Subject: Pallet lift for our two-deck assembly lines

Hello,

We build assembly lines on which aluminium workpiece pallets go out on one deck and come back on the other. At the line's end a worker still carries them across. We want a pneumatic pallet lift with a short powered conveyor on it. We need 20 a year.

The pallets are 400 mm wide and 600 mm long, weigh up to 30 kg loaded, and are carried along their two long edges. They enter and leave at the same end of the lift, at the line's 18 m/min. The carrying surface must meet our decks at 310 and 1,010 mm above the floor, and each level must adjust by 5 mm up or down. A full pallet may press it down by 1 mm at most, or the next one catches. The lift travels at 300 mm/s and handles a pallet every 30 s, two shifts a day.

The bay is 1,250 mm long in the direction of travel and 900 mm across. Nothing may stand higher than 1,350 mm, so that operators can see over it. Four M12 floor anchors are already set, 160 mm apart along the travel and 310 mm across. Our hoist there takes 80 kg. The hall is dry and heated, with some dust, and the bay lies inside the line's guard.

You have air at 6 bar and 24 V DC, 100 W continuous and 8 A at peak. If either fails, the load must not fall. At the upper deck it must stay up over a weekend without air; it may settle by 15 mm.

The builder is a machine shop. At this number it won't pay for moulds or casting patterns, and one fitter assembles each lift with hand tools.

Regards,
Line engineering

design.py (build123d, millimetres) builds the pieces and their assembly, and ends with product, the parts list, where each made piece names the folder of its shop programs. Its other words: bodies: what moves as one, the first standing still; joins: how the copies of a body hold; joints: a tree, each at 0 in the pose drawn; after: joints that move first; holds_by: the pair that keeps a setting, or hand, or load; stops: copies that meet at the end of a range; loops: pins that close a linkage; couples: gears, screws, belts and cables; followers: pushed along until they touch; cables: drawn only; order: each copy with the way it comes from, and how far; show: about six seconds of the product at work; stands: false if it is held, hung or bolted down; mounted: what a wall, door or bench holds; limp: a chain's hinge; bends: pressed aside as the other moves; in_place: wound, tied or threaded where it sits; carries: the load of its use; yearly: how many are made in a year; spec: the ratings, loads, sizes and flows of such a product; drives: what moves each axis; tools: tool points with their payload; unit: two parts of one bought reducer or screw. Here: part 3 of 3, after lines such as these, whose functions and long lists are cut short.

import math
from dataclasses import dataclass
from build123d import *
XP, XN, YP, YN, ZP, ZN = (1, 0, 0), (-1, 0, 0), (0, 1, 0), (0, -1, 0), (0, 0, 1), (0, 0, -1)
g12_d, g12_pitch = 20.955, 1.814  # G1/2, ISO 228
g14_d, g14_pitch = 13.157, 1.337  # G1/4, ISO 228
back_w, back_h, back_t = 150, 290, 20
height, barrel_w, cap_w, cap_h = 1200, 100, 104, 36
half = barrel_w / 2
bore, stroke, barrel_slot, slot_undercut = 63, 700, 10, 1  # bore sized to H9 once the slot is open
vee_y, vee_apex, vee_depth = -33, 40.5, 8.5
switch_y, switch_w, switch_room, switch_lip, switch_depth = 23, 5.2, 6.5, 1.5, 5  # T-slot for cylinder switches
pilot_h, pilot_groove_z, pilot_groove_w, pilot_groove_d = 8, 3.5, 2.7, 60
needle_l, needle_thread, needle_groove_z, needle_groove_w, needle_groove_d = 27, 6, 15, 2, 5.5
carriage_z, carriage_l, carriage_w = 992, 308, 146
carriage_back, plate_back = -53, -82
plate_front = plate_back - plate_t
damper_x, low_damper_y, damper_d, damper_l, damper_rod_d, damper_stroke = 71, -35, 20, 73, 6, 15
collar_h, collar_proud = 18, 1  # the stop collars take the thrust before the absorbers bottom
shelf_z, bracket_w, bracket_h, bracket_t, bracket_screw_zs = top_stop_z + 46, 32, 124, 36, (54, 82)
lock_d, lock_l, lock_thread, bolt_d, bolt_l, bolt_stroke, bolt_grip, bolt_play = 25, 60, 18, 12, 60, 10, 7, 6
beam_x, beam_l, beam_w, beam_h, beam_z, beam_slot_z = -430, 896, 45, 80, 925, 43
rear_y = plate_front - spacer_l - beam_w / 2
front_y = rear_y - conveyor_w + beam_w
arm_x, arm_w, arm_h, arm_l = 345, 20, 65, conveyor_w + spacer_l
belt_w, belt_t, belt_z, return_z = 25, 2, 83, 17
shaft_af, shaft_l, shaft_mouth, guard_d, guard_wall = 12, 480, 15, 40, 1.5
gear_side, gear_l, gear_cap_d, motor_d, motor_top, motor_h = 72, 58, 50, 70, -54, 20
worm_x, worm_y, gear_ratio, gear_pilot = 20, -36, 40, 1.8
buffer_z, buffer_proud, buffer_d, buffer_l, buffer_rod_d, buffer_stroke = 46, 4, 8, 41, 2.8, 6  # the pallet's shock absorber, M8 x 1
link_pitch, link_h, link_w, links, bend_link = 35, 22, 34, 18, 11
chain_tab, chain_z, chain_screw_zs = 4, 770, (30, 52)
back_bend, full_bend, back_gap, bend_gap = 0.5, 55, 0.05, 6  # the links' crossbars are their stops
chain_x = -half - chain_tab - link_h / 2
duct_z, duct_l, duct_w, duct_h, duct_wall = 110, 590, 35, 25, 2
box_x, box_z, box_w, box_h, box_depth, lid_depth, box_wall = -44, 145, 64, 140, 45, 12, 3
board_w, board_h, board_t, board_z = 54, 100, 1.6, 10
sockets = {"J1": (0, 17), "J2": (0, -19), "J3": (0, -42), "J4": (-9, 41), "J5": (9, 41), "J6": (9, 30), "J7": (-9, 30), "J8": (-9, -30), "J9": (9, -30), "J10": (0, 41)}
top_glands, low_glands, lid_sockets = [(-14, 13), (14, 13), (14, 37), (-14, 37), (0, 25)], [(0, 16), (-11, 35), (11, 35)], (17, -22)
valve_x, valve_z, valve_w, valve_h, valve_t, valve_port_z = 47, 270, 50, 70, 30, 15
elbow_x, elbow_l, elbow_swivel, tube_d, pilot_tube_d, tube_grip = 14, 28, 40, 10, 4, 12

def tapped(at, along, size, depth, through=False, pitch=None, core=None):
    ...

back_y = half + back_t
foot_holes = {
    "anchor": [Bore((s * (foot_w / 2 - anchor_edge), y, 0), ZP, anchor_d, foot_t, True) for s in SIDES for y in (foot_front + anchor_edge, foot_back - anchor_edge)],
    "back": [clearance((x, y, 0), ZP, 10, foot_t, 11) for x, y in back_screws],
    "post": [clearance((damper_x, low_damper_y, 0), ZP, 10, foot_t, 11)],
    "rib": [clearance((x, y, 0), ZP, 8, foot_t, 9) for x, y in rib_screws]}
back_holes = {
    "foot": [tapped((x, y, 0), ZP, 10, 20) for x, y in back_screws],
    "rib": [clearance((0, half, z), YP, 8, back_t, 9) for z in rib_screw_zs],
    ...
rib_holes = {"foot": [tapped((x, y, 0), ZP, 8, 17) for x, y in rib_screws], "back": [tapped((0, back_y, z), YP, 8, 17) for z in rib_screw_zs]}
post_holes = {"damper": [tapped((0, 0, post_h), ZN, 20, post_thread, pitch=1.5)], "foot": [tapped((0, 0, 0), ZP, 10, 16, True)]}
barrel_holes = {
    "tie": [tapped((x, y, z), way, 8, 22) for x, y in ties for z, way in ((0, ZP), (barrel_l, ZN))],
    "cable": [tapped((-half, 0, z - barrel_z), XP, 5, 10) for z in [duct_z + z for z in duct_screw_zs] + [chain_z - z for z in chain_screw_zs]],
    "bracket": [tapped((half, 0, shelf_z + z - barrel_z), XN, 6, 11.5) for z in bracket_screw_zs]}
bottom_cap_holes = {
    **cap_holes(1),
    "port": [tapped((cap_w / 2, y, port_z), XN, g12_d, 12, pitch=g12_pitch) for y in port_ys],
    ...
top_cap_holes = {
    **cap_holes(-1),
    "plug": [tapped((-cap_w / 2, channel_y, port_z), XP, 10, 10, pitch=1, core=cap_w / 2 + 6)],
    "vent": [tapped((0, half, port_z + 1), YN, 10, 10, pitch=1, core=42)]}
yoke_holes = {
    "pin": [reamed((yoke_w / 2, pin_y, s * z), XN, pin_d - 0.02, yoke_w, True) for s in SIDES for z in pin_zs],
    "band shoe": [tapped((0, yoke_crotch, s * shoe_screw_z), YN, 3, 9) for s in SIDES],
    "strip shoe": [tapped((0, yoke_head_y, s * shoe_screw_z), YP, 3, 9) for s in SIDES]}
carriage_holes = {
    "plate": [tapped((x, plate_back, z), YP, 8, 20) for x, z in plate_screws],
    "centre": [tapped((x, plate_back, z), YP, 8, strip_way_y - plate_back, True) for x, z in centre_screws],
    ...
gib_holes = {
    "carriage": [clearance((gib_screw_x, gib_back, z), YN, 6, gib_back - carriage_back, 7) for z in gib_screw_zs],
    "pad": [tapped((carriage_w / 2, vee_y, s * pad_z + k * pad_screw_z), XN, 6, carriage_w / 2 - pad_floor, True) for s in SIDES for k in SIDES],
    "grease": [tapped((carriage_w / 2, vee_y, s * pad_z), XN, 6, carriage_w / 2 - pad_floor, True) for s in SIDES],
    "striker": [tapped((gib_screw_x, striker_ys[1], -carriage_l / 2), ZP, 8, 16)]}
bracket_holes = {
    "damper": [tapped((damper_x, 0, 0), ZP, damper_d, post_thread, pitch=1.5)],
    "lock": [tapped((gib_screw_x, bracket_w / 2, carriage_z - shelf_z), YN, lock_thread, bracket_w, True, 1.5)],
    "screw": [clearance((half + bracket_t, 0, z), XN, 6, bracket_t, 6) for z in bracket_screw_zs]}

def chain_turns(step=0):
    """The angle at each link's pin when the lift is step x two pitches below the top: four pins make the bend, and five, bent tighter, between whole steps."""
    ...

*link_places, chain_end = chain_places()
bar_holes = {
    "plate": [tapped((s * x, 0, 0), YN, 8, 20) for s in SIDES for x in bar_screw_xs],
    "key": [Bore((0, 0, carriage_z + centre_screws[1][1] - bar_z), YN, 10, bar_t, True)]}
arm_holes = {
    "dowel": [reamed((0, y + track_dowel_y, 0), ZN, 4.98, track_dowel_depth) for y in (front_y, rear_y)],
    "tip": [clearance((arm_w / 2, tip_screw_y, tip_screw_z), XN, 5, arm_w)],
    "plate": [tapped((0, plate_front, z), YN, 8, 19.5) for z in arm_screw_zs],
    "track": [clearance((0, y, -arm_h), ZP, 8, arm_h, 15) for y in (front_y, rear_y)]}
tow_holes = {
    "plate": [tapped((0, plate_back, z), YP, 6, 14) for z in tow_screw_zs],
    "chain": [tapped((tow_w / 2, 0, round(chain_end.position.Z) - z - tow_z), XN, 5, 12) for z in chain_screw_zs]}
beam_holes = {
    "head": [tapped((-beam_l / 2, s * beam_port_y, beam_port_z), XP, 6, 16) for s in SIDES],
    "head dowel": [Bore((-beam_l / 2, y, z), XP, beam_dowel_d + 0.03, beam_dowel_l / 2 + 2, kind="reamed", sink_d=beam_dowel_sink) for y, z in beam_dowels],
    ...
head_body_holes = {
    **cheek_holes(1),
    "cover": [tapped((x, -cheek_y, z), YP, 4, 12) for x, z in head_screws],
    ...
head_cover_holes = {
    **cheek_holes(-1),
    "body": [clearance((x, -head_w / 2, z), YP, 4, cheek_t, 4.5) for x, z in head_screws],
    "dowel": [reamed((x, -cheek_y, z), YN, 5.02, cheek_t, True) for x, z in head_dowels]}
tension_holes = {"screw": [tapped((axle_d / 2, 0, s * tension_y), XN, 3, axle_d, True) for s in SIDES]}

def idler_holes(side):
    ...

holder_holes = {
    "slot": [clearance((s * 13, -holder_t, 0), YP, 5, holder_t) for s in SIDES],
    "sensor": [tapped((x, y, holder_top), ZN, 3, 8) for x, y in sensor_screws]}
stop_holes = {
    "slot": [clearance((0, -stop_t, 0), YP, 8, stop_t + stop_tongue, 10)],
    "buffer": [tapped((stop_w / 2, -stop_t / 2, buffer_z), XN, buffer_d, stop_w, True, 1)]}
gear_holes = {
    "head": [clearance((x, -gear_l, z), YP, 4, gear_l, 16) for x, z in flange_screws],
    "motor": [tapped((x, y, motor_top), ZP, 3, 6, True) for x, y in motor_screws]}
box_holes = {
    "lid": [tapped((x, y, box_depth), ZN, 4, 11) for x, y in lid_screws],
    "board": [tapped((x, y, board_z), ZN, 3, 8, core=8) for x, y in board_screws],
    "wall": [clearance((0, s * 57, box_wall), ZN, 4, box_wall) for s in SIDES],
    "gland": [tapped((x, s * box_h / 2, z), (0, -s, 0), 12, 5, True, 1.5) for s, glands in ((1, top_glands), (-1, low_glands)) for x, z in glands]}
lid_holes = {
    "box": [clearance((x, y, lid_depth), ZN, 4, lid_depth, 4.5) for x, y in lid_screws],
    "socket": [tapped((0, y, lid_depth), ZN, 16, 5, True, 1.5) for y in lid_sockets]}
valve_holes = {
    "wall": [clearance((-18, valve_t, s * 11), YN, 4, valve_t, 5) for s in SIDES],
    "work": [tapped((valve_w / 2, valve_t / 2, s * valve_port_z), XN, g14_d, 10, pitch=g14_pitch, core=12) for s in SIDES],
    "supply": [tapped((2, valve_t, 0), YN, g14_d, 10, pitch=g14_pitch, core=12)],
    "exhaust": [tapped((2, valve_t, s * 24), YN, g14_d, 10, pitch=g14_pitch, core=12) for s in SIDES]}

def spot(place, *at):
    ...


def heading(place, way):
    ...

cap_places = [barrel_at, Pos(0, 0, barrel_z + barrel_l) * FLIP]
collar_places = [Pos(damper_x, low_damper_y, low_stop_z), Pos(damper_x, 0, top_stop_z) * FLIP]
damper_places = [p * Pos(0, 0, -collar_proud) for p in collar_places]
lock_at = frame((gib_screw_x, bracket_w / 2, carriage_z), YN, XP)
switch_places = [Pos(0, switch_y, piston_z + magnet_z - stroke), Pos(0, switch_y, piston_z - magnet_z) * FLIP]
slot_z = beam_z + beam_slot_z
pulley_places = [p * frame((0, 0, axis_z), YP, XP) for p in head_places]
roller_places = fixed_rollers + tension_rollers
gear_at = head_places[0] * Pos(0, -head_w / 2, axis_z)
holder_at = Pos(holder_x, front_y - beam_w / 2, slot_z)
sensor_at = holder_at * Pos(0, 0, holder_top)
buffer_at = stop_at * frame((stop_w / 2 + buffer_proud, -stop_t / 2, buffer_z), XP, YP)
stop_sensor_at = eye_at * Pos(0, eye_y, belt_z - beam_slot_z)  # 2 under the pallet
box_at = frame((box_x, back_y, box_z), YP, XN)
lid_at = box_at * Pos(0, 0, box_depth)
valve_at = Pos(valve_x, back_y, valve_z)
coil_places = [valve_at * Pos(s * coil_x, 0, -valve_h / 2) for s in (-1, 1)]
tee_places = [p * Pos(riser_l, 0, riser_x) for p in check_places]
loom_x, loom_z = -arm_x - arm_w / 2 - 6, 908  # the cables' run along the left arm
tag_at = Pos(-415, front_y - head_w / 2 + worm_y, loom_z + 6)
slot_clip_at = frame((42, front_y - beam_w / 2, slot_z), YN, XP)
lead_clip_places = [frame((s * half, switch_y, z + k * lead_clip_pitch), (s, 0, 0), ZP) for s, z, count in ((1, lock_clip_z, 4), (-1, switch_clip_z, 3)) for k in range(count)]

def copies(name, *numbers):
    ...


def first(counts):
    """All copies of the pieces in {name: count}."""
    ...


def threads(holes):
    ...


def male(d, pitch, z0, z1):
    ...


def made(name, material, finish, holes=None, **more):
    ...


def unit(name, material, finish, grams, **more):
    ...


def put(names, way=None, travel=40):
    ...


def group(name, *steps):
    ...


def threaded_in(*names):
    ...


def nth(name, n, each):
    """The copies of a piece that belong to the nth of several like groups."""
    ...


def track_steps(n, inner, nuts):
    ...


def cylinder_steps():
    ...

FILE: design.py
def chain_run(y):
    """A cable's way up the duct, round the chain and along the left arm; y is its lane."""
    level = loom_z - y
    return [
        ["frame", (chain_x + 2, y, duct_z), ZP], ["frame", (chain_x + 2, y, duct_z + duct_l), ZP], ["frame", (chain_x, y, chain_z - 15), ZP],
        *[[f"link {k + 1}", spot(p, 0, y, link_pitch / 2), heading(p, ZP)] for k, p in enumerate(link_places)],
        ["carriage", spot(chain_end, 0, y, 15), ZN], ["carriage", spot(chain_end, 0, y, 66), ZN],
        ["carriage", (-262, plate_back + 6, level), XN], ["carriage", (-278, plate_back + 6, level), XN], ["carriage", (-arm_x - 8, plate_back + 15, level), XN],
        ["carriage", (loom_x - 17, plate_front - 2, level), YN], ["carriage", (loom_x, -180, level), YN], ["carriage", (loom_x, -340, level), YN]]


def from_board(socket, gland):
    """A cable's way from its socket on the board out through a gland."""
    hole = box_holes["gland"][gland]
    out = heading(box_at, -Vector(hole.along))
    return [["frame", spot(box_at, *sockets[socket], board_z + board_t + 6), out if hole.at[2] < 20 else YP],
            ["frame", spot(box_at, *hole.point(9)), out], ["frame", spot(box_at, *hole.point(-23)), out]]


def round_foot(y, reach):
    """From under the box round the back plate's edge to the duct."""
    return [["frame", (-back_w / 2 - reach, back_y, 42), (0, -1, 0.3)], ["frame", (-back_w / 2 - reach + 2, y + 28, 62), (0.3, -1, 1)]]


front_face = front_y - beam_w / 2
ALU, PROFILE, STEEL, ACETAL = "aluminium 6061-T6", "aluminium 6063-T6", "mild steel S235", "acetal (POM)"
STRONG_ALU, STAINLESS, FREE_CUTTING, SHEET, BRASS = "aluminium 7075-T6", "stainless steel 303", "free-cutting steel 11SMnPb30", "steel DC01", "brass C360"
CASE_STEEL, STAINLESS_SHEET = "case-hardening steel 16MnCr5", "stainless steel 304"
BRIGHT, BLACK, RED, BLUE, CREAM = "anodised aluminium", "black anodised", "#c01c1c plastic", "#1f6fd0 plastic", "#d8d6c8 plastic"
GREY, LEAD = "#a2a5a8 anodised aluminium", "#b0b2b4 plastic"
GEARBOX, MOTOR = "worm gearbox 40:1, size 20, hollow hexagon shaft 12", "flat brushless motor 70 mm, 24 V 70 W, 0.25 Nm, with driver, Hall sensors and plug"
DAMPER, VALVE, BOX = "shock absorber M20x1.5, 15 mm stroke, 59 J, 1960 N thrust, with return spring", "5/3 solenoid valve G1/4, exhaust centre, 24 V 2 W, with a regulator on one port", "enclosure 140 x 64 x 57, IP65"
BUFFER = "shock absorber M8x1, 6 mm stroke, 2.9 J, with return spring and positive stop"
LOCK = "locking solenoid 24 V 6 W, locked by its spring without current, bolt 12, stroke 10, 3000 N across, with M8 plug"
STANDARD = {
    "ISO4762 M10x25": ["Foot screw"], "ISO4762 M8x25": ["Rib screw", "Bar screw", "Arm screw", "Stop screw"],
    "ISO4762 M8x30": ["Spacer screw"], "ISO4762 M8x35": ["Clamp screw", "Column screw"], "ISO4762 M8x45": ["End cap screw"], "ISO4762 M8x60": ["Track screw"],
    "ISO4762 M6x25": ["Head screw"], "ISO4762 M6x40": ["Gib screw", "Bracket screw"], "ISO4762 M5x30": ["Tip screw"], "ISO4762 M4x12": ["Nose screw"], "ISO4762 M4x16": ["Cover screw", "Flange screw", "Guard screw", "Lid screw"],
    "ISO4762 M4x25": ["Half screw"], "ISO4762 M4x35": ["Valve screw"], "ISO4762 M4x40": ["Idler screw"], "ISO4762 M4x50": ["Gear screw"], "ISO4762 M3x8": ["Board screw"], "ISO4762 M3x12": ["Guide screw", "Head guide screw"],
    "ISO4762 M3x20": ["Motor screw"], "ISO4762 M3x25": ["Tension screw", "Sensor screw"],
    "ISO10642 M8x25": ["Plate screw"], "ISO10642 M8x20": ["Centre screw"], "ISO10642 M6x20": ["Tow screw"], "ISO10642 M3x12": ["Strip screw"], "ISO10642 M4x16": ["Wiper screw"],
    "ISO10642 M8x30": ["Striker screw"], "ISO10642 M3x10": ["Shoe screw"], "ISO10642 M3x8": ["Wear strip screw"], "ISO4035 M5": ["Tip nut"], "ISO4035 M8x1": ["Buffer nut"], "NYLON M4": ["Box washer"],
    "ISO7380 M5x20": ["Holder screw"], "ISO7380 M5x12": ["Chain screw", "Sensor bracket screw"], "ISO7380 M5x10": ["Duct screw"], "ISO7380 M4x12": ["Box screw"],
    "ISO4026 M6x20": ["Pad screw"], "ISO4026 M5x12": ["Band screw"], "ISO4035 M6": ["Pad nut"], "ISO4035 M20x1.5": ["Damper nut"], "ISO4035 M12x1": ["Sensor nut"],
    "ISO7089 M8": ["Spacer washer"], "ISO2338 8x32": ["Piston pin"], "ISO2338 8x20": ["Plate dowel"], "ISO2338 5x16": ["Head dowel", "Track dowel"], "ISO2338 4x16": ["Beam dowel"], "ISO2338 3x24": ["Needle pin"],
    "ORING 60x2": ["Cap O-ring"], "ORING 10x2": ["Channel O-ring"], "ORING 5.5x1.5": ["Needle O-ring"],
    "BEARING 688": ["Roller bearing inner", "Roller bearing outer"]}
LIFTED = {
    "Yoke": 1, "Piston half": 2, "Piston pin": 4, "Piston seal": 2, "Wear ring": 2, "Magnet": 2, "Carriage": 1, "Gib": 2, "Gib screw": 8, "Slide pad": 4, "Pad screw": 8, "Pad nut": 8,
    "Wiper": 2, "Wiper screw": 4, "Striker": 1, "Striker screw": 2, "Diamond plate": 1, "Plate dowel": 2, "Plate screw": 8, "Arm": 2, "Arm screw": 4, "Track screw": 4,
    "Track spacer": 2, "Spacer washer": 2, "Spacer screw": 2, "Slot nut M8": 7, "Slot nut M5": 4, "Beam": 2, "Wear strip": 2, "Guide strip": 2, "Guide screw": 10,
    "Head body": 2, "Head screw": 4, "Head dowel": 4, "Beam dowel": 4, "Head cover": 2, "Cover screw": 8, "Nose cover": 2, "Nose screw": 4, "Pulley bearing outer": 4,
    "Roller axle": 2, "Tension axle": 4, "Roller bearing inner": 12, "Idler front half": 2, "Idler rear half": 2, "Half screw": 4, "Idler screw": 4, "Tension screw": 8, "Belt": 2,
    "Shaft guard": 1, "Shaft cap": 1, "Bearing flange": 1, "Flange screw": 4, "Gear housing": 1, "Gear cap": 1, "Motor stator": 1, "Gear screw": 4, "Motor screw": 4,
    "Sensor holder": 1, "Holder screw": 2, "Entry sensor": 1, "Sensor screw": 2, "Pallet stop": 1, "Stop screw": 1, "Sensor bracket": 1, "Sensor bracket screw": 2,
    "Stop sensor": 1, "Sensor nut": 2, "Tow arm": 1, "Tow screw": 2, "Moving chain end": 1, "Cable clip": 3, "Cable tag": 1,
    "Pad backing": 4, "Wear strip screw": 2, "Guard flange": 2, "Guard screw": 8, "Buffer body": 1, "Buffer nut": 1, "Band shoe": 2, "Shoe screw": 4, "Grease nipple": 4,
    "Centre screw": 2, "Cross bar": 1, "Bar screw": 6, "Track dowel": 2, "Tip screw": 2, "Tip nut": 2, "Head guide": 2, "Head guide screw": 4, "Slot clip": 1}
ROLLERS = range(1, len(roller_places) + 1)
STEPS = [k / 5 for k in range(round(5 * stroke / (2 * link_pitch)) + 1)]


def lift_to(step):
    """The lift, step x two chain pitches below the top, with the chain's bend rolled on."""
    pins = {f"chain {k + 1}": now - top for k, (now, top) in enumerate(zip(chain_turns(step), chain_turns())) if k not in (0, bend_link + 4)}
    return {"move": {"lift": -2 * link_pitch * step, **pins}, "seconds": 0.05, "steady": True}


product = {
    "name": "Pneumatic pallet lift",
    "yearly": 20,
    "pieces": {
        **made("Foot plate", ALU, "aluminium", foot_holes), **made("Back plate", ALU, "aluminium", back_holes), **made("Rib", ALU, "aluminium", rib_holes),
        **made("Barrel clamp", ALU, BRIGHT), **made("Damper post", FREE_CUTTING, "zinc steel", post_holes),
        **made("Barrel", PROFILE, BRIGHT, barrel_holes), **made("Bottom cap", ALU, GREY, bottom_cap_holes), **made("Top cap", ALU, GREY, top_cap_holes),
        **made("Cushion needle", BRASS, "brass", threads=male(10, 1, 0, needle_thread)), **made("Strip clamp", ACETAL, RED),
        **made("Piston half", ALU, "aluminium"), **made("Yoke", STRONG_ALU, BRIGHT, yoke_holes), **made("Band shoe", ACETAL, "white plastic"),
        **made("Carriage", ALU, BRIGHT, carriage_holes), **made("Gib", ALU, BRIGHT, gib_holes), **made("Slide pad", ACETAL, "black plastic"), **made("Wiper", ACETAL, "black plastic"),
        **made("Pad backing", STAINLESS_SHEET, "stainless steel"), **made("Striker", CASE_STEEL, "zinc steel"), **made("Damper bracket", ALU, BRIGHT, bracket_holes),
        **made("Diamond plate", STEEL, "#a89f68 zinc steel"), **made("Cross bar", ALU, "aluminium", bar_holes),
        **made("Arm", ALU, "aluminium", arm_holes), **made("Track spacer", ALU, "aluminium"), **made("Tow arm", ALU, BLACK, tow_holes),
        **made("Beam", PROFILE, BRIGHT, beam_holes), **made("Wear strip", "HDPE", "black plastic"), **made("Guide strip", ACETAL, "black plastic"), **made("Head guide", ACETAL, "black plastic"),
        **made("Head body", ALU, GREY, head_body_holes), **made("Head cover", ALU, GREY, head_cover_holes), **made("Nose cover", "PA12", "black plastic"),
        **made("Drive pulley", ALU, BRIGHT), **made("Drive shaft", STAINLESS, "stainless steel"), **made("Shaft guard", PROFILE, BRIGHT),
        **made("Roller", ALU, BRIGHT), **made("Roller axle", STAINLESS, "stainless steel"),
        **made("Tension axle", STAINLESS, "stainless steel", tension_holes),
        **made("Idler front half", ALU, BLACK, idler_holes(-1)), **made("Idler rear half", ALU, BLACK),
        **made("Bearing flange", ALU, GREY), **made("Guard flange", ALU, GREY), **made("Shaft cap", ACETAL, "black plastic"),
        **made("Sensor holder", ALU, BLACK, holder_holes), **made("Pallet stop", ALU, BLACK, stop_holes), **made("Sensor bracket", SHEET, "zinc steel"),
        **made("Cable duct", "PVC", "black plastic"), **made("Junction board", "FR4", "green plastic"),
        **{name: {"bought": size, **({"finish": "zinc steel"} if size.startswith("ISO") else {})} for size, names in STANDARD.items() for name in names},
        **{f"Slot nut M{d}": unit(f"slot 8 nut M{d}", "steel", "zinc steel", 15, threads=threads({"nut": [tapped((0, 0, -1.5), ZN, d, 8.5, True)]})) for d in (5, 8)},
        "Gland": {"bought": "GLAND M12", "finish": CREAM},
        "Passage plug": unit("sealing plug DIN 906 M10x1", "brass", "brass", 4, threads=male(10, 1, 0, -8)),
        "Hand vent": unit("hand vent valve M10x1, 10 bar, with knurled screw", "brass", "chrome", 20, threads=male(10, 1, 0, -8)),
        "Magnet": unit("block magnet 10 x 10 x 20, NdFeB N42, poled lengthwise", "neodymium", "chrome", 15),
        "Piston seal": unit("piston lip seal 63x53x7 NBR", "rubber NBR", "black rubber", 6),
        "Cushion seal": unit("cushion seal 20x28x7 NBR", "rubber NBR", "black rubber", 2),
        "Wear ring": unit("split guide ring 63x60x10", ACETAL, "white plastic", 4, flexible=True),
        "Sealing band": unit("snap-in polyurethane sealing band with feathered lips, for a 63 mm slotted cylinder", "TPU", "dark grey plastic", 77),
        "Cover strip": unit("snap-in polyurethane cover strip 20 x 2", "TPU", RED, 80, flexible=True),
        "Belt": unit("toothed belt 25 T5 x 2190, fabric-faced polyurethane, high-flex steel cords, finger-spliced and welded endless", "TPU", "#262a28 plastic", 125),
        "Pulley bearing inner": unit("ball bearing 6905-2RS 25x42x9", "steel", "steel", 14), "Pulley bearing outer": unit("ball bearing 6905-2RS 25x42x9", "steel", "steel", 28),
        "Damper body": unit(DAMPER, "steel", "zinc steel", 138, threads=male(damper_d, 1.5, -4, -damper_l)), "Damper rod": unit(DAMPER, "steel", "chrome", 12),
        "Stop collar": unit("hardened stop collar M20x1.5 for a shock absorber", "steel", "blackened steel", 38, threads=threads({"bore": [tapped((0, 0, 0), ZN, damper_d, collar_h, True, 1.5)]})),

        "Lock body": unit(LOCK, "steel", "zinc steel", 190, threads=male(lock_thread, 1.5, 0, bracket_w)), "Lock bolt": unit(LOCK, "steel", "chrome", 58),
        "Grease nipple": unit("grease nipple DIN 71412 A M6", "steel", "zinc steel", 3, threads=male(6, 1, 0, -5)),
        "Buffer body": unit(BUFFER, "steel", "blackened steel", 14, threads=male(buffer_d, 1, -4, -buffer_l)), "Buffer rod": unit(BUFFER, "steel", "chrome", 1),
        "Gear housing": unit(GEARBOX, "aluminium", "#96999c paint", 640, threads=threads(gear_holes)), "Gear cap": unit(GEARBOX, "PA6", "black plastic", 12),
        "Worm wheel": unit(GEARBOX, "bronze", "brass", 120), "Worm": unit(GEARBOX, "steel", "steel", 50),
        "Motor stator": unit(MOTOR, "aluminium", "#96999c paint", 250), "Motor rotor": unit(MOTOR, "steel", "steel", 140),
        "Entry sensor": unit("diffuse photoelectric sensor 24 V PNP, 100 mm range, with angled M12 plug", "PBT", "#cfc9c8 plastic", 50),
        "Stop sensor": unit("inductive sensor M12x1 24 V PNP, 4 mm range on all metals, with M8 plug", "brass", "chrome", 25, threads=male(12, 1, 0, -40)),
        "Level switch": unit("magnetic cylinder switch 24 V PNP, 2.8 mT, clip-in for a T-slot, 3-core lead", "PA6", "black plastic", 4),
        "Chain link": unit("cable chain link 18 x 24, pitch 35, 0.5 degree of back-bend", "PA6", "black plastic", 10),
        "Fixed chain end": unit("locking cable chain end bracket with pins and tie comb", "PA6", "black plastic", 20), "Moving chain end": unit("locking cable chain end bracket with eyes and tie comb", "PA6", "black plastic", 20),
        "Cable clip": unit("self-adhesive cable clip", "PA6", "black plastic", 2), "Cable tag": unit("cable marker tag", "PA6", "#d8683c plastic", 2),
        "Slot clip": unit("cable clip for slot 8", "PA6", CREAM, 1, flexible=True), "Lead clip": unit("cable clip for a cylinder's switch slot", "PA6", LEAD, 0.1, flexible=True),
        "Junction box": unit(BOX, "PC", CREAM, 125, threads=threads(box_holes)), "Box lid": unit("lid of " + BOX, "PC", CREAM, 65, threads=threads(lid_holes)),
        "Signal socket": unit("M12 panel connector, 8 pins, A-coded", "brass", "chrome", 18, threads=male(16, 1.5, 0, -10)),
        "Power socket": unit("M12 panel connector, 4 pins, T-coded, 24 V 12 A supply", "brass", "chrome", 18, threads=male(16, 1.5, 0, -10)),
        "Valve body": unit(VALVE, "aluminium", "aluminium", 260, threads=threads(valve_holes)), "Valve coil": unit(VALVE, "PA6", "black plastic", 60),
        "Silencer": unit("sintered silencer G1/4", "bronze", "brass", 15, threads=male(g14_d, g14_pitch, 0, -7)),
        "Supply fitting": unit("push-in fitting G1/4, 10 mm", "brass", "chrome", 25, threads=male(g14_d, g14_pitch, 0, -7)),
        "Valve elbow": unit("banjo elbow G1/4 with meter-in throttle and free return, 10 mm push-in", "brass", "chrome", 50, threads=male(g14_d, g14_pitch, 0, -7)),
        "Check valve": unit("pilot-operated check valve with exhaust throttle G1/2, 10 mm push-in", "brass", "chrome", 200, threads=male(g12_d, g12_pitch, 0, -9)),
        "Pilot tee": unit("push-in stem tee 10-4-10", "brass", "chrome", 45),
        **{f"{way} tube": unit("polyurethane air tube 10 x 7", "TPU", BLUE, 8, tube=tube_d) for way in ("Raise", "Lower")},
        **{f"{way} pilot tube": unit("polyurethane air tube 4 x 2.5", "TPU", BLUE, 1, tube=pilot_tube_d) for way in ("Raise", "Lower")}},
    "bodies": {
        "frame": [],
        "carriage": first(LIFTED) + copies("Chain screw", 3, 4),
        "drive shaft": first({"Drive shaft": 1, "Drive pulley": 2, "Pulley bearing inner": 4, "Worm wheel": 1}),
        "rotor": ["Motor rotor-1", "Worm-1"],
        **{f"roller {n}": [f"Roller-{n}", *nth("Roller bearing outer", n, 2)] for n in ROLLERS},
        "lower damper rod": ["Damper rod-1"], "upper damper rod": ["Damper rod-2"], "buffer rod": ["Buffer rod-1"], "lock bolt": ["Lock bolt-1"],
        **{f"link {k + 1}": [f"Chain link-{k + 1}"] for k in range(links)}},
    "joins": [
        *[[f"Piston pin-{n}", "Yoke-1", "press"] for n in (1, 2, 3, 4)], *[[f"Magnet-{n}", f"Piston half-{n}", "glue"] for n in (1, 2)],
        *[[f"Plate dowel-{n}", "Carriage-1", "press"] for n in (1, 2)], *[[pin, f"Head body-{n}", "press"] for n in (1, 2) for pin in nth("Head dowel", n, 2)],
        *[[pin, f"Head body-{n}", "press"] for n in (1, 2) for pin in nth("Beam dowel", n, 2)],
        *[[inner, f"Drive pulley-{n}", "press"] for n in (1, 2) for inner in nth("Pulley bearing inner", n, 2)],
        *[[outer, f"Roller-{n}", "press"] for n in ROLLERS for outer in nth("Roller bearing outer", n, 2)],
        ["Needle pin-1", "Bottom cap-1", "press"], ["Needle pin-2", "Top cap-1", "press"], *[[f"Track dowel-{n}", "Arm-2", "press"] for n in (1, 2)], ["Slot clip-1", "Beam-1", "snap"],
        ["Cable clip-1", "Arm-2", "glue"], ["Cable clip-2", "Arm-2", "glue"], ["Cable clip-3", "Diamond plate-1", "glue"],
        *[[f"Level switch-{n}", "Barrel-1", "clamp"] for n in (1, 2)], *[[clip, "Barrel-1", "snap"] for clip in first({"Lead clip": len(lead_clip_places)})],
        *[[a, b, "press"] for n, way in ((1, "Raise"), (2, "Lower")) for a, b in (  # push-in joints, each held by a collet and sealed by an O-ring
            (f"Pilot tee-{n}", f"Check valve-{n}"), (f"{way} tube-1", f"Pilot tee-{n}"), (f"{way} tube-1", f"Valve elbow-{n}"),
            (f"{way} pilot tube-1", f"Pilot tee-{n}"), (f"{way} pilot tube-1", f"Check valve-{3 - n}"))]],
    "joints": [
        {"name": "lift", "type": "slide", "on": "frame", "moves": "carriage", "at": [0, vee_y, carriage_z], "axis": ZP, "range": [-stroke, 0], "after": {"lock": bolt_stroke}},
        {"name": "lock", "type": "slide", "on": "frame", "moves": "lock bolt", "at": lock_at.position, "axis": YP, "range": [0, bolt_stroke]},
        {"name": "conveyor", "type": "hinge", "on": "carriage", "moves": "drive shaft", "at": pulley_places[0].position, "axis": YP},
        {"name": "rotor", "type": "hinge", "on": "carriage", "moves": "rotor", "at": spot(gear_at, worm_x, worm_y, 0), "axis": ZP},
        *[{"name": f"roller {n}", "type": "hinge", "on": "carriage", "moves": f"roller {n}", "at": roller_places[n - 1].position, "axis": YP} for n in ROLLERS],
        {"name": "lower damper", "type": "slide", "on": "frame", "moves": "lower damper rod", "at": damper_places[0].position, "axis": ZP, "range": [-damper_stroke, 0]},
        {"name": "upper damper", "type": "slide", "on": "frame", "moves": "upper damper rod", "at": damper_places[1].position, "axis": ZN, "range": [-collar_proud, damper_stroke - collar_proud]},
        {"name": "buffer", "type": "slide", "on": "carriage", "moves": "buffer rod", "at": buffer_at.position, "axis": XP, "range": [-buffer_stroke, 0], "holds_by": "load"},
        *[{"name": f"chain {k + 1}", "type": "hinge", "on": f"link {k}" if k else "frame", "moves": f"link {k + 1}", "at": link_places[k].position, "axis": YN,
           "range": [-back_bend - turn, (full_bend if k else back_bend) - turn], "limp": k > 0} for k, turn in enumerate(chain_turns())]],  # the bracket locks the first link but for its play
    "loops": [{"between": [f"link {links}", "carriage"], "at": chain_end.position, "axis": YP}],
    "stops": [{"joint": "lift", "at": -stroke, "between": ["Striker-1", "Stop collar-1"]}, {"joint": "lift", "at": 0, "between": ["Striker-1", "Stop collar-2"]}],
    "followers": [{"joint": "lower damper", "between": ["Damper rod-1", "Striker-1"], "toward": 1}, {"joint": "upper damper", "between": ["Damper rod-2", "Striker-1"], "toward": 1}],
    "couples": [
        {"follows": "rotor", "drive": "conveyor", "ratio": gear_ratio, "between": ["Worm-1", "Worm wheel-1"], "unit": True},
        *[{"follows": f"roller {n}", "drive": "conveyor", "between": [f"Roller-{n}", f"Drive pulley-{2 - n % 2}"], "belt": f"Belt-{2 - n % 2}", "crossed": n < 3} for n in ROLLERS]],  # rollers 1 and 2 run on the belt's back
    # The bows of band and strip travel with the piston, and its ring and seal only slide over the seated band
    "bends": [*[["Sealing band-1", copy] for copy in first({"Yoke": 1, "Band shoe": 1, "Piston half": 2, "Wear ring": 1, "Piston seal": 1})],
              ["Cover strip-1", "Yoke-1"], ["Cover strip-1", "Band shoe-2"], ["Cover strip-1", "Wiper-1"]],
    "drives": [
        {"joint": "lift", "by": ["Barrel-1", "Piston half-1"], "rated": 1680, "peak": 1680, "speed": 300},  # 6 bar on the bore, less a tenth for the seals
        {"joint": "conveyor", "by": ["Motor stator-1", "Motor rotor-1"], "rated": 5, "peak": 8, "speed": 360}],  # 0.25 N m (0.4 at 6 A) x 40 x 0.5; 18 m/min
    "tools": [{"on": "Beam-1", "at": [0, (front_y + rear_y) / 2, beam_z + belt_z + belt_t], "payload_kg": 30}],
    # Air: valve, meter-in elbow, pilot tee, check valve with its exhaust throttle, cylinder. The elbows return freely, so both pilots vent as soon as the valve centres.
    # The elbows keep a start from empty chambers under 0.7 m/s. 6 bar raises and 3.5 bar lowers, so that 1750 N at most bear on the lower absorber.
    # Supply: 24 V DC, 8 A, from the line's safety relay through the power socket (J2); the line's stop button and its air pressure switch cut it, and its guard switch must too.
    # The valve then centres and the check valves stop the lift. At the top level the lock's bolt holds it as the air leaks off; between levels it creeps down onto the lower stop.
    # Lock: 0.25 A from the sensor rail (J10), with a freewheel diode. It can't draw a loaded bolt, so the line restarts with the raise coil.
    # Motor rail: fuse F1 6.3 A to the motor's built-in driver (3.6 A, 6 A peak), with run, direction and enable, on the black cable (J3).
    # Sensor rail: fuse F2 1 A to the level switches (J6, J7) and the pallet sensors (J8, J9); their outputs leave by the signal socket (J1).
    # Coils: raise (J4) and lower (J5), 85 mA each, fed from the sensor rail through the line's contacts, with freewheel diodes. Either level switch enables the motor.
    "cables": [
        {"d": 6, "finish": "black rubber", "through": [
            *from_board("J3", 5), *round_foot(-6, 6), *chain_run(-6), ["carriage", (loom_x - 2, -520, loom_z + 6), YN], ["carriage", spot(tag_at, 8, 0, 0), XN],
            ["carriage", spot(tag_at, -6, 0, 0), XN], ["carriage", spot(gear_at, worm_x + motor_d / 2 + 4, worm_y, motor_top - 1), (-0.6, 0, -0.8)]]},
        {"d": 4, "finish": LEAD, "through": [
            *from_board("J8", 6), *round_foot(1, 13), *chain_run(1), ["carriage", (-410, -500, beam_z - 14), (-1, -1, 0.1)], ["carriage", (-436, front_face - 13, 945), ZP],
            ["carriage", (-415, front_face - 3, slot_z), (1, 0.3, 0)], ["carriage", (-380, front_face + 3, slot_z), XP], ["carriage", spot(slot_clip_at, 12, 0, -3), XP],
            ["carriage", spot(holder_at, -20, -17, 8), (1, -0.5, 0.7)], ["carriage", spot(holder_at, 6, -40, 40), (0.4, -0.2, 1)], ["carriage", spot(sensor_at, 15, -19.5, 16), YP]]},
        {"d": 4, "finish": LEAD, "through": [
            *from_board("J9", 7), *round_foot(7, 18), *chain_run(7), ["carriage", (loom_x - 9, -385, 920), (0, -1, 1)], ["carriage", (-arm_x - 6, -425, 938), (0.5, -1, 0.2)],
            ["carriage", spot(stop_sensor_at, 0, 0, -46), ZP]]},
        {"d": 4, "finish": LEAD, "through": [
            *from_board("J6", 2), ["frame", (-55, back_y + 4, 320), (0, -1, 1)], ["frame", (-54, switch_y + 4, 370), (0.1, -0.4, 1)], ["frame", (2.5 - half, switch_y, 420), ZP],
            ["frame", spot(switch_places[1], half - 2.5, 0, 15), ZP]]},
        {"d": 4, "finish": LEAD, "through": [
            *from_board("J7", 3), ["frame", (0, back_y - 5, 320), XP], ["frame", (half + 8, 45, 320), YN], ["frame", (half + 4, switch_y, 340), (-0.4, 0, 1)],
            ["frame", spot(switch_places[0], half - 2.5, 0, -15), ZP]]},
        {"d": 4, "finish": LEAD, "through": [
            *from_board("J10", 4), ["frame", (0, back_y - 10, 328), XP], ["frame", (half + 10, 45, 345), (0, -1, 1)], ["frame", (half + 5, switch_y + 3, 400), (-0.2, -0.2, 1)],
            ["frame", (half - 2.5, switch_y, 450), ZP], ["frame", (half - 2.5, switch_y, 880), ZP], ["frame", (half + 6, switch_y + 3, 920), (0.3, 0.3, 1)],
            ["frame", spot(lock_at, 0, -22, -lock_l - 28), (0, 0.3, 1)], ["frame", spot(lock_at, 0, 0, -lock_l - 10), YN]]},
        *[{"d": 4, "finish": CREAM, "through": [
            *from_board(socket, k), ["frame", (-22 - 20 * k, 112, 256 + 8 * k), (0.3, 1, 0)], ["frame", (0, 140 + 8 * k, 245 + 6 * k), (1, 0.2, -0.5)],
            ["frame", spot(coil_places[k], 0, valve_t + 16, -18), YN]]} for k, socket in enumerate(("J4", "J5"))],
        *[{"d": 5, "finish": LEAD, "through": [["frame", spot(box_at, *sockets[socket], board_z + board_t + 6), YP], ["frame", spot(lid_at, 0, y, lid_depth - 10), YP]]}
          for socket, y in zip(("J1", "J2"), lid_sockets)]],
    "order": [  # screws go in with thread locker, pipe threads with sealant
        *cylinder_steps(),
        *track_steps(1, YP, copies("Slot nut M8", 1, 2) + copies("Slot nut M5", 1, 2, 3, 4)), *track_steps(2, YN, copies("Slot nut M8", 3, 4, 5, 6, 7)),
        # Front track and gearbox go onto the shaft's free end, one hexagon at a time and in view
        group("conveyor", put("@track 2"), put("Shaft cap-1", YP), put("Bearing flange-1", YP), put(first({"Flange screw": 4}), YP),
              put("Drive shaft-1", YN, 70), put("Shaft guard-1", YN, shaft_l), put("@track 1", YN, 130),
              put(["Gear housing-1", "Gear cap-1", "Worm wheel-1", "Worm-1"], YN, 70), put(first({"Gear screw": 4}), YN, 70)),
        put("Foot plate-1"), put(["Back plate-1", "Damper post-1"], ZP), put(first({"Foot screw": 4}), ZN),
        put("Rib-1", YP), put(copies("Rib screw", 1, 2), ZN), put(copies("Rib screw", 3, 4, 5), YN),
        put(["Damper body-1", "Damper rod-1"], ZP), put("Damper nut-1", ZP, 70), put("Damper nut-3", ZP, 60), put("Stop collar-1", ZP),
        put("@cylinder", ZP, 320), put(first({"Column screw": 2}), YP),
        put(copies("Barrel clamp", 1, 3), XP), put(copies("Barrel clamp", 2, 4), XN), put(first({"Clamp screw": 4}), YN),
        group("upper stop", put("Damper bracket-1"), put(["Damper body-2", "Damper rod-2"], ZN, 60), put("Damper nut-2", ZN, 60), put("Damper nut-4", ZN), put("Stop collar-2", ZN)),
        put("@upper stop", XP, 50), put(first({"Bracket screw": 2}), XP, 50), put(["Lock body-1", "Lock bolt-1"], YP, 90), put("Level switch-1", XP), put("Level switch-2", XN),
        put("Diamond plate-1", YN), put(first({"Plate screw": 8, "Centre screw": 2}), YN), put("Cross bar-1", YN), put(first({"Bar screw": 6}), YP),
        put(nth("Grease nipple", 1, 2), XP), put(nth("Grease nipple", 2, 2), XN), put("Tow arm-1", YP), put(first({"Tow screw": 2}), YN),
        put(first({"Arm": 2}), YN), put(first({"Arm screw": 4}), YP), put(first({"Track dowel": 2}), ZP),
        put("Tip screw-1", XP), put("Tip nut-1", XN), put("Tip screw-2", XN), put("Tip nut-2", XP),
        put(first({"Track spacer": 2}), YN), put("@conveyor", ZP, 350), put(first({"Track screw": 4}), ZN, 80), put(first({"Spacer washer": 2}), YP), put(first({"Spacer screw": 2}), YP),
        put("Pallet stop-1", YN), put("Stop screw-1", YN), put(["Buffer body-1", "Buffer rod-1"], XP, 50), put("Buffer nut-1", XN, 20),
        put(["Motor stator-1", "Motor rotor-1"], ZN), put(first({"Motor screw": 4}), ZN),
        put("Sensor holder-1", YN), put(first({"Holder screw": 2}), YN), put("Entry sensor-1", ZP), put(first({"Sensor screw": 2}), ZP),
        put("Sensor bracket-1", YP), put(first({"Sensor bracket screw": 2}), YP), put("Stop sensor-1", ZP), put("Sensor nut-1", ZP), put("Sensor nut-2", ZN),
        put("Cable duct-1", XN), put(first({"Duct screw": 3}), XN), put("Fixed chain end-1", XN), put(copies("Chain screw", 1, 2), XN),
        put("Moving chain end-1", XP), put(copies("Chain screw", 3, 4), XP), *[{"put": [link], "in_place": "opened"} for link in first({"Chain link": links})],  # the links snap together
        put(copies("Cable clip", 1, 2), XN), put("Cable clip-3", YP), put("Cable tag-1", ZN), put("Slot clip-1", YN),
        put(copies("Lead clip", 1, 2, 3, 4), XP), put(copies("Lead clip", 5, 6, 7), XN),
        put("Junction box-1", YP), put(first({"Box washer": 2}), YP, 60), put(first({"Box screw": 2}), YP, 60), put("Junction board-1", YP, 60), put(first({"Board screw": 4}), YP, 60),
        put(copies("Gland", 1, 2, 3, 4, 5), ZP), put(copies("Gland", 6, 7, 8), ZN, 15), put("Box lid-1", YP), put(first({"Lid screw": 4, "Signal socket": 1, "Power socket": 1}), YP),
        put(first({"Valve body": 1, "Valve coil": 2}), YP), put(first({"Valve screw": 2, "Silencer": 2, "Supply fitting": 1}), YP, 50),
        put(first({"Valve elbow": 2, "Check valve": 2}), XP), put(first({"Pilot tee": 2}), heading(tee_places[0], XP), 20),
        *[threaded_in(f"{way} {tube}-1") for way in ("Raise", "Lower") for tube in ("tube", "pilot tube")]],
    "show": [
        {"move": {"lock": bolt_stroke}, "seconds": 0.2}, {"move": {"conveyor": -360}, "seconds": 1, "steady": True}, *[lift_to(step) for step in STEPS[1:]],
        {"move": {"conveyor": 0}, "seconds": 1, "steady": True}, *[lift_to(step) for step in STEPS[-2::-1]], {"move": {"lock": 0}, "seconds": 0.2}],
    "carries": [{"on": copies("Wear strip", 1, 2), "newtons": 300}],  # the pallet stands on the belts, which lie on these strips
    "stands": False, "mounted": ["Foot plate-1"],  # four M12 floor anchors, inside the line's guard
    "spec": {
        "grams": 65000,
        "size": [None, None, height], "volts": 24, "watts": 100,
        "loads": [
            {"in": "Barrel-1", "bar": 8},  # under the piston if a full load is lowered with the regulator wide open
            {"on": "Stop collar-2", "newtons": 2050, "way": ZP, "at": collar_places[1].position}, {"on": "Stop collar-1", "newtons": 3400, "way": ZN, "at": collar_places[0].position},
            {"on": "Buffer body-1", "newtons": 400, "way": XN, "at": buffer_at.position}, {"joint": "conveyor", "newton_metres": 8}],
        # The spool opens one of these two ways at a time
        "flows": [{"of": "air", "bar": 6, "in": spot(valve_at, 2, valve_t + 18, 0), "out": spot(cap, 20, 15, pilot_h + 3), "bore": 2} for cap in cap_places]},
}
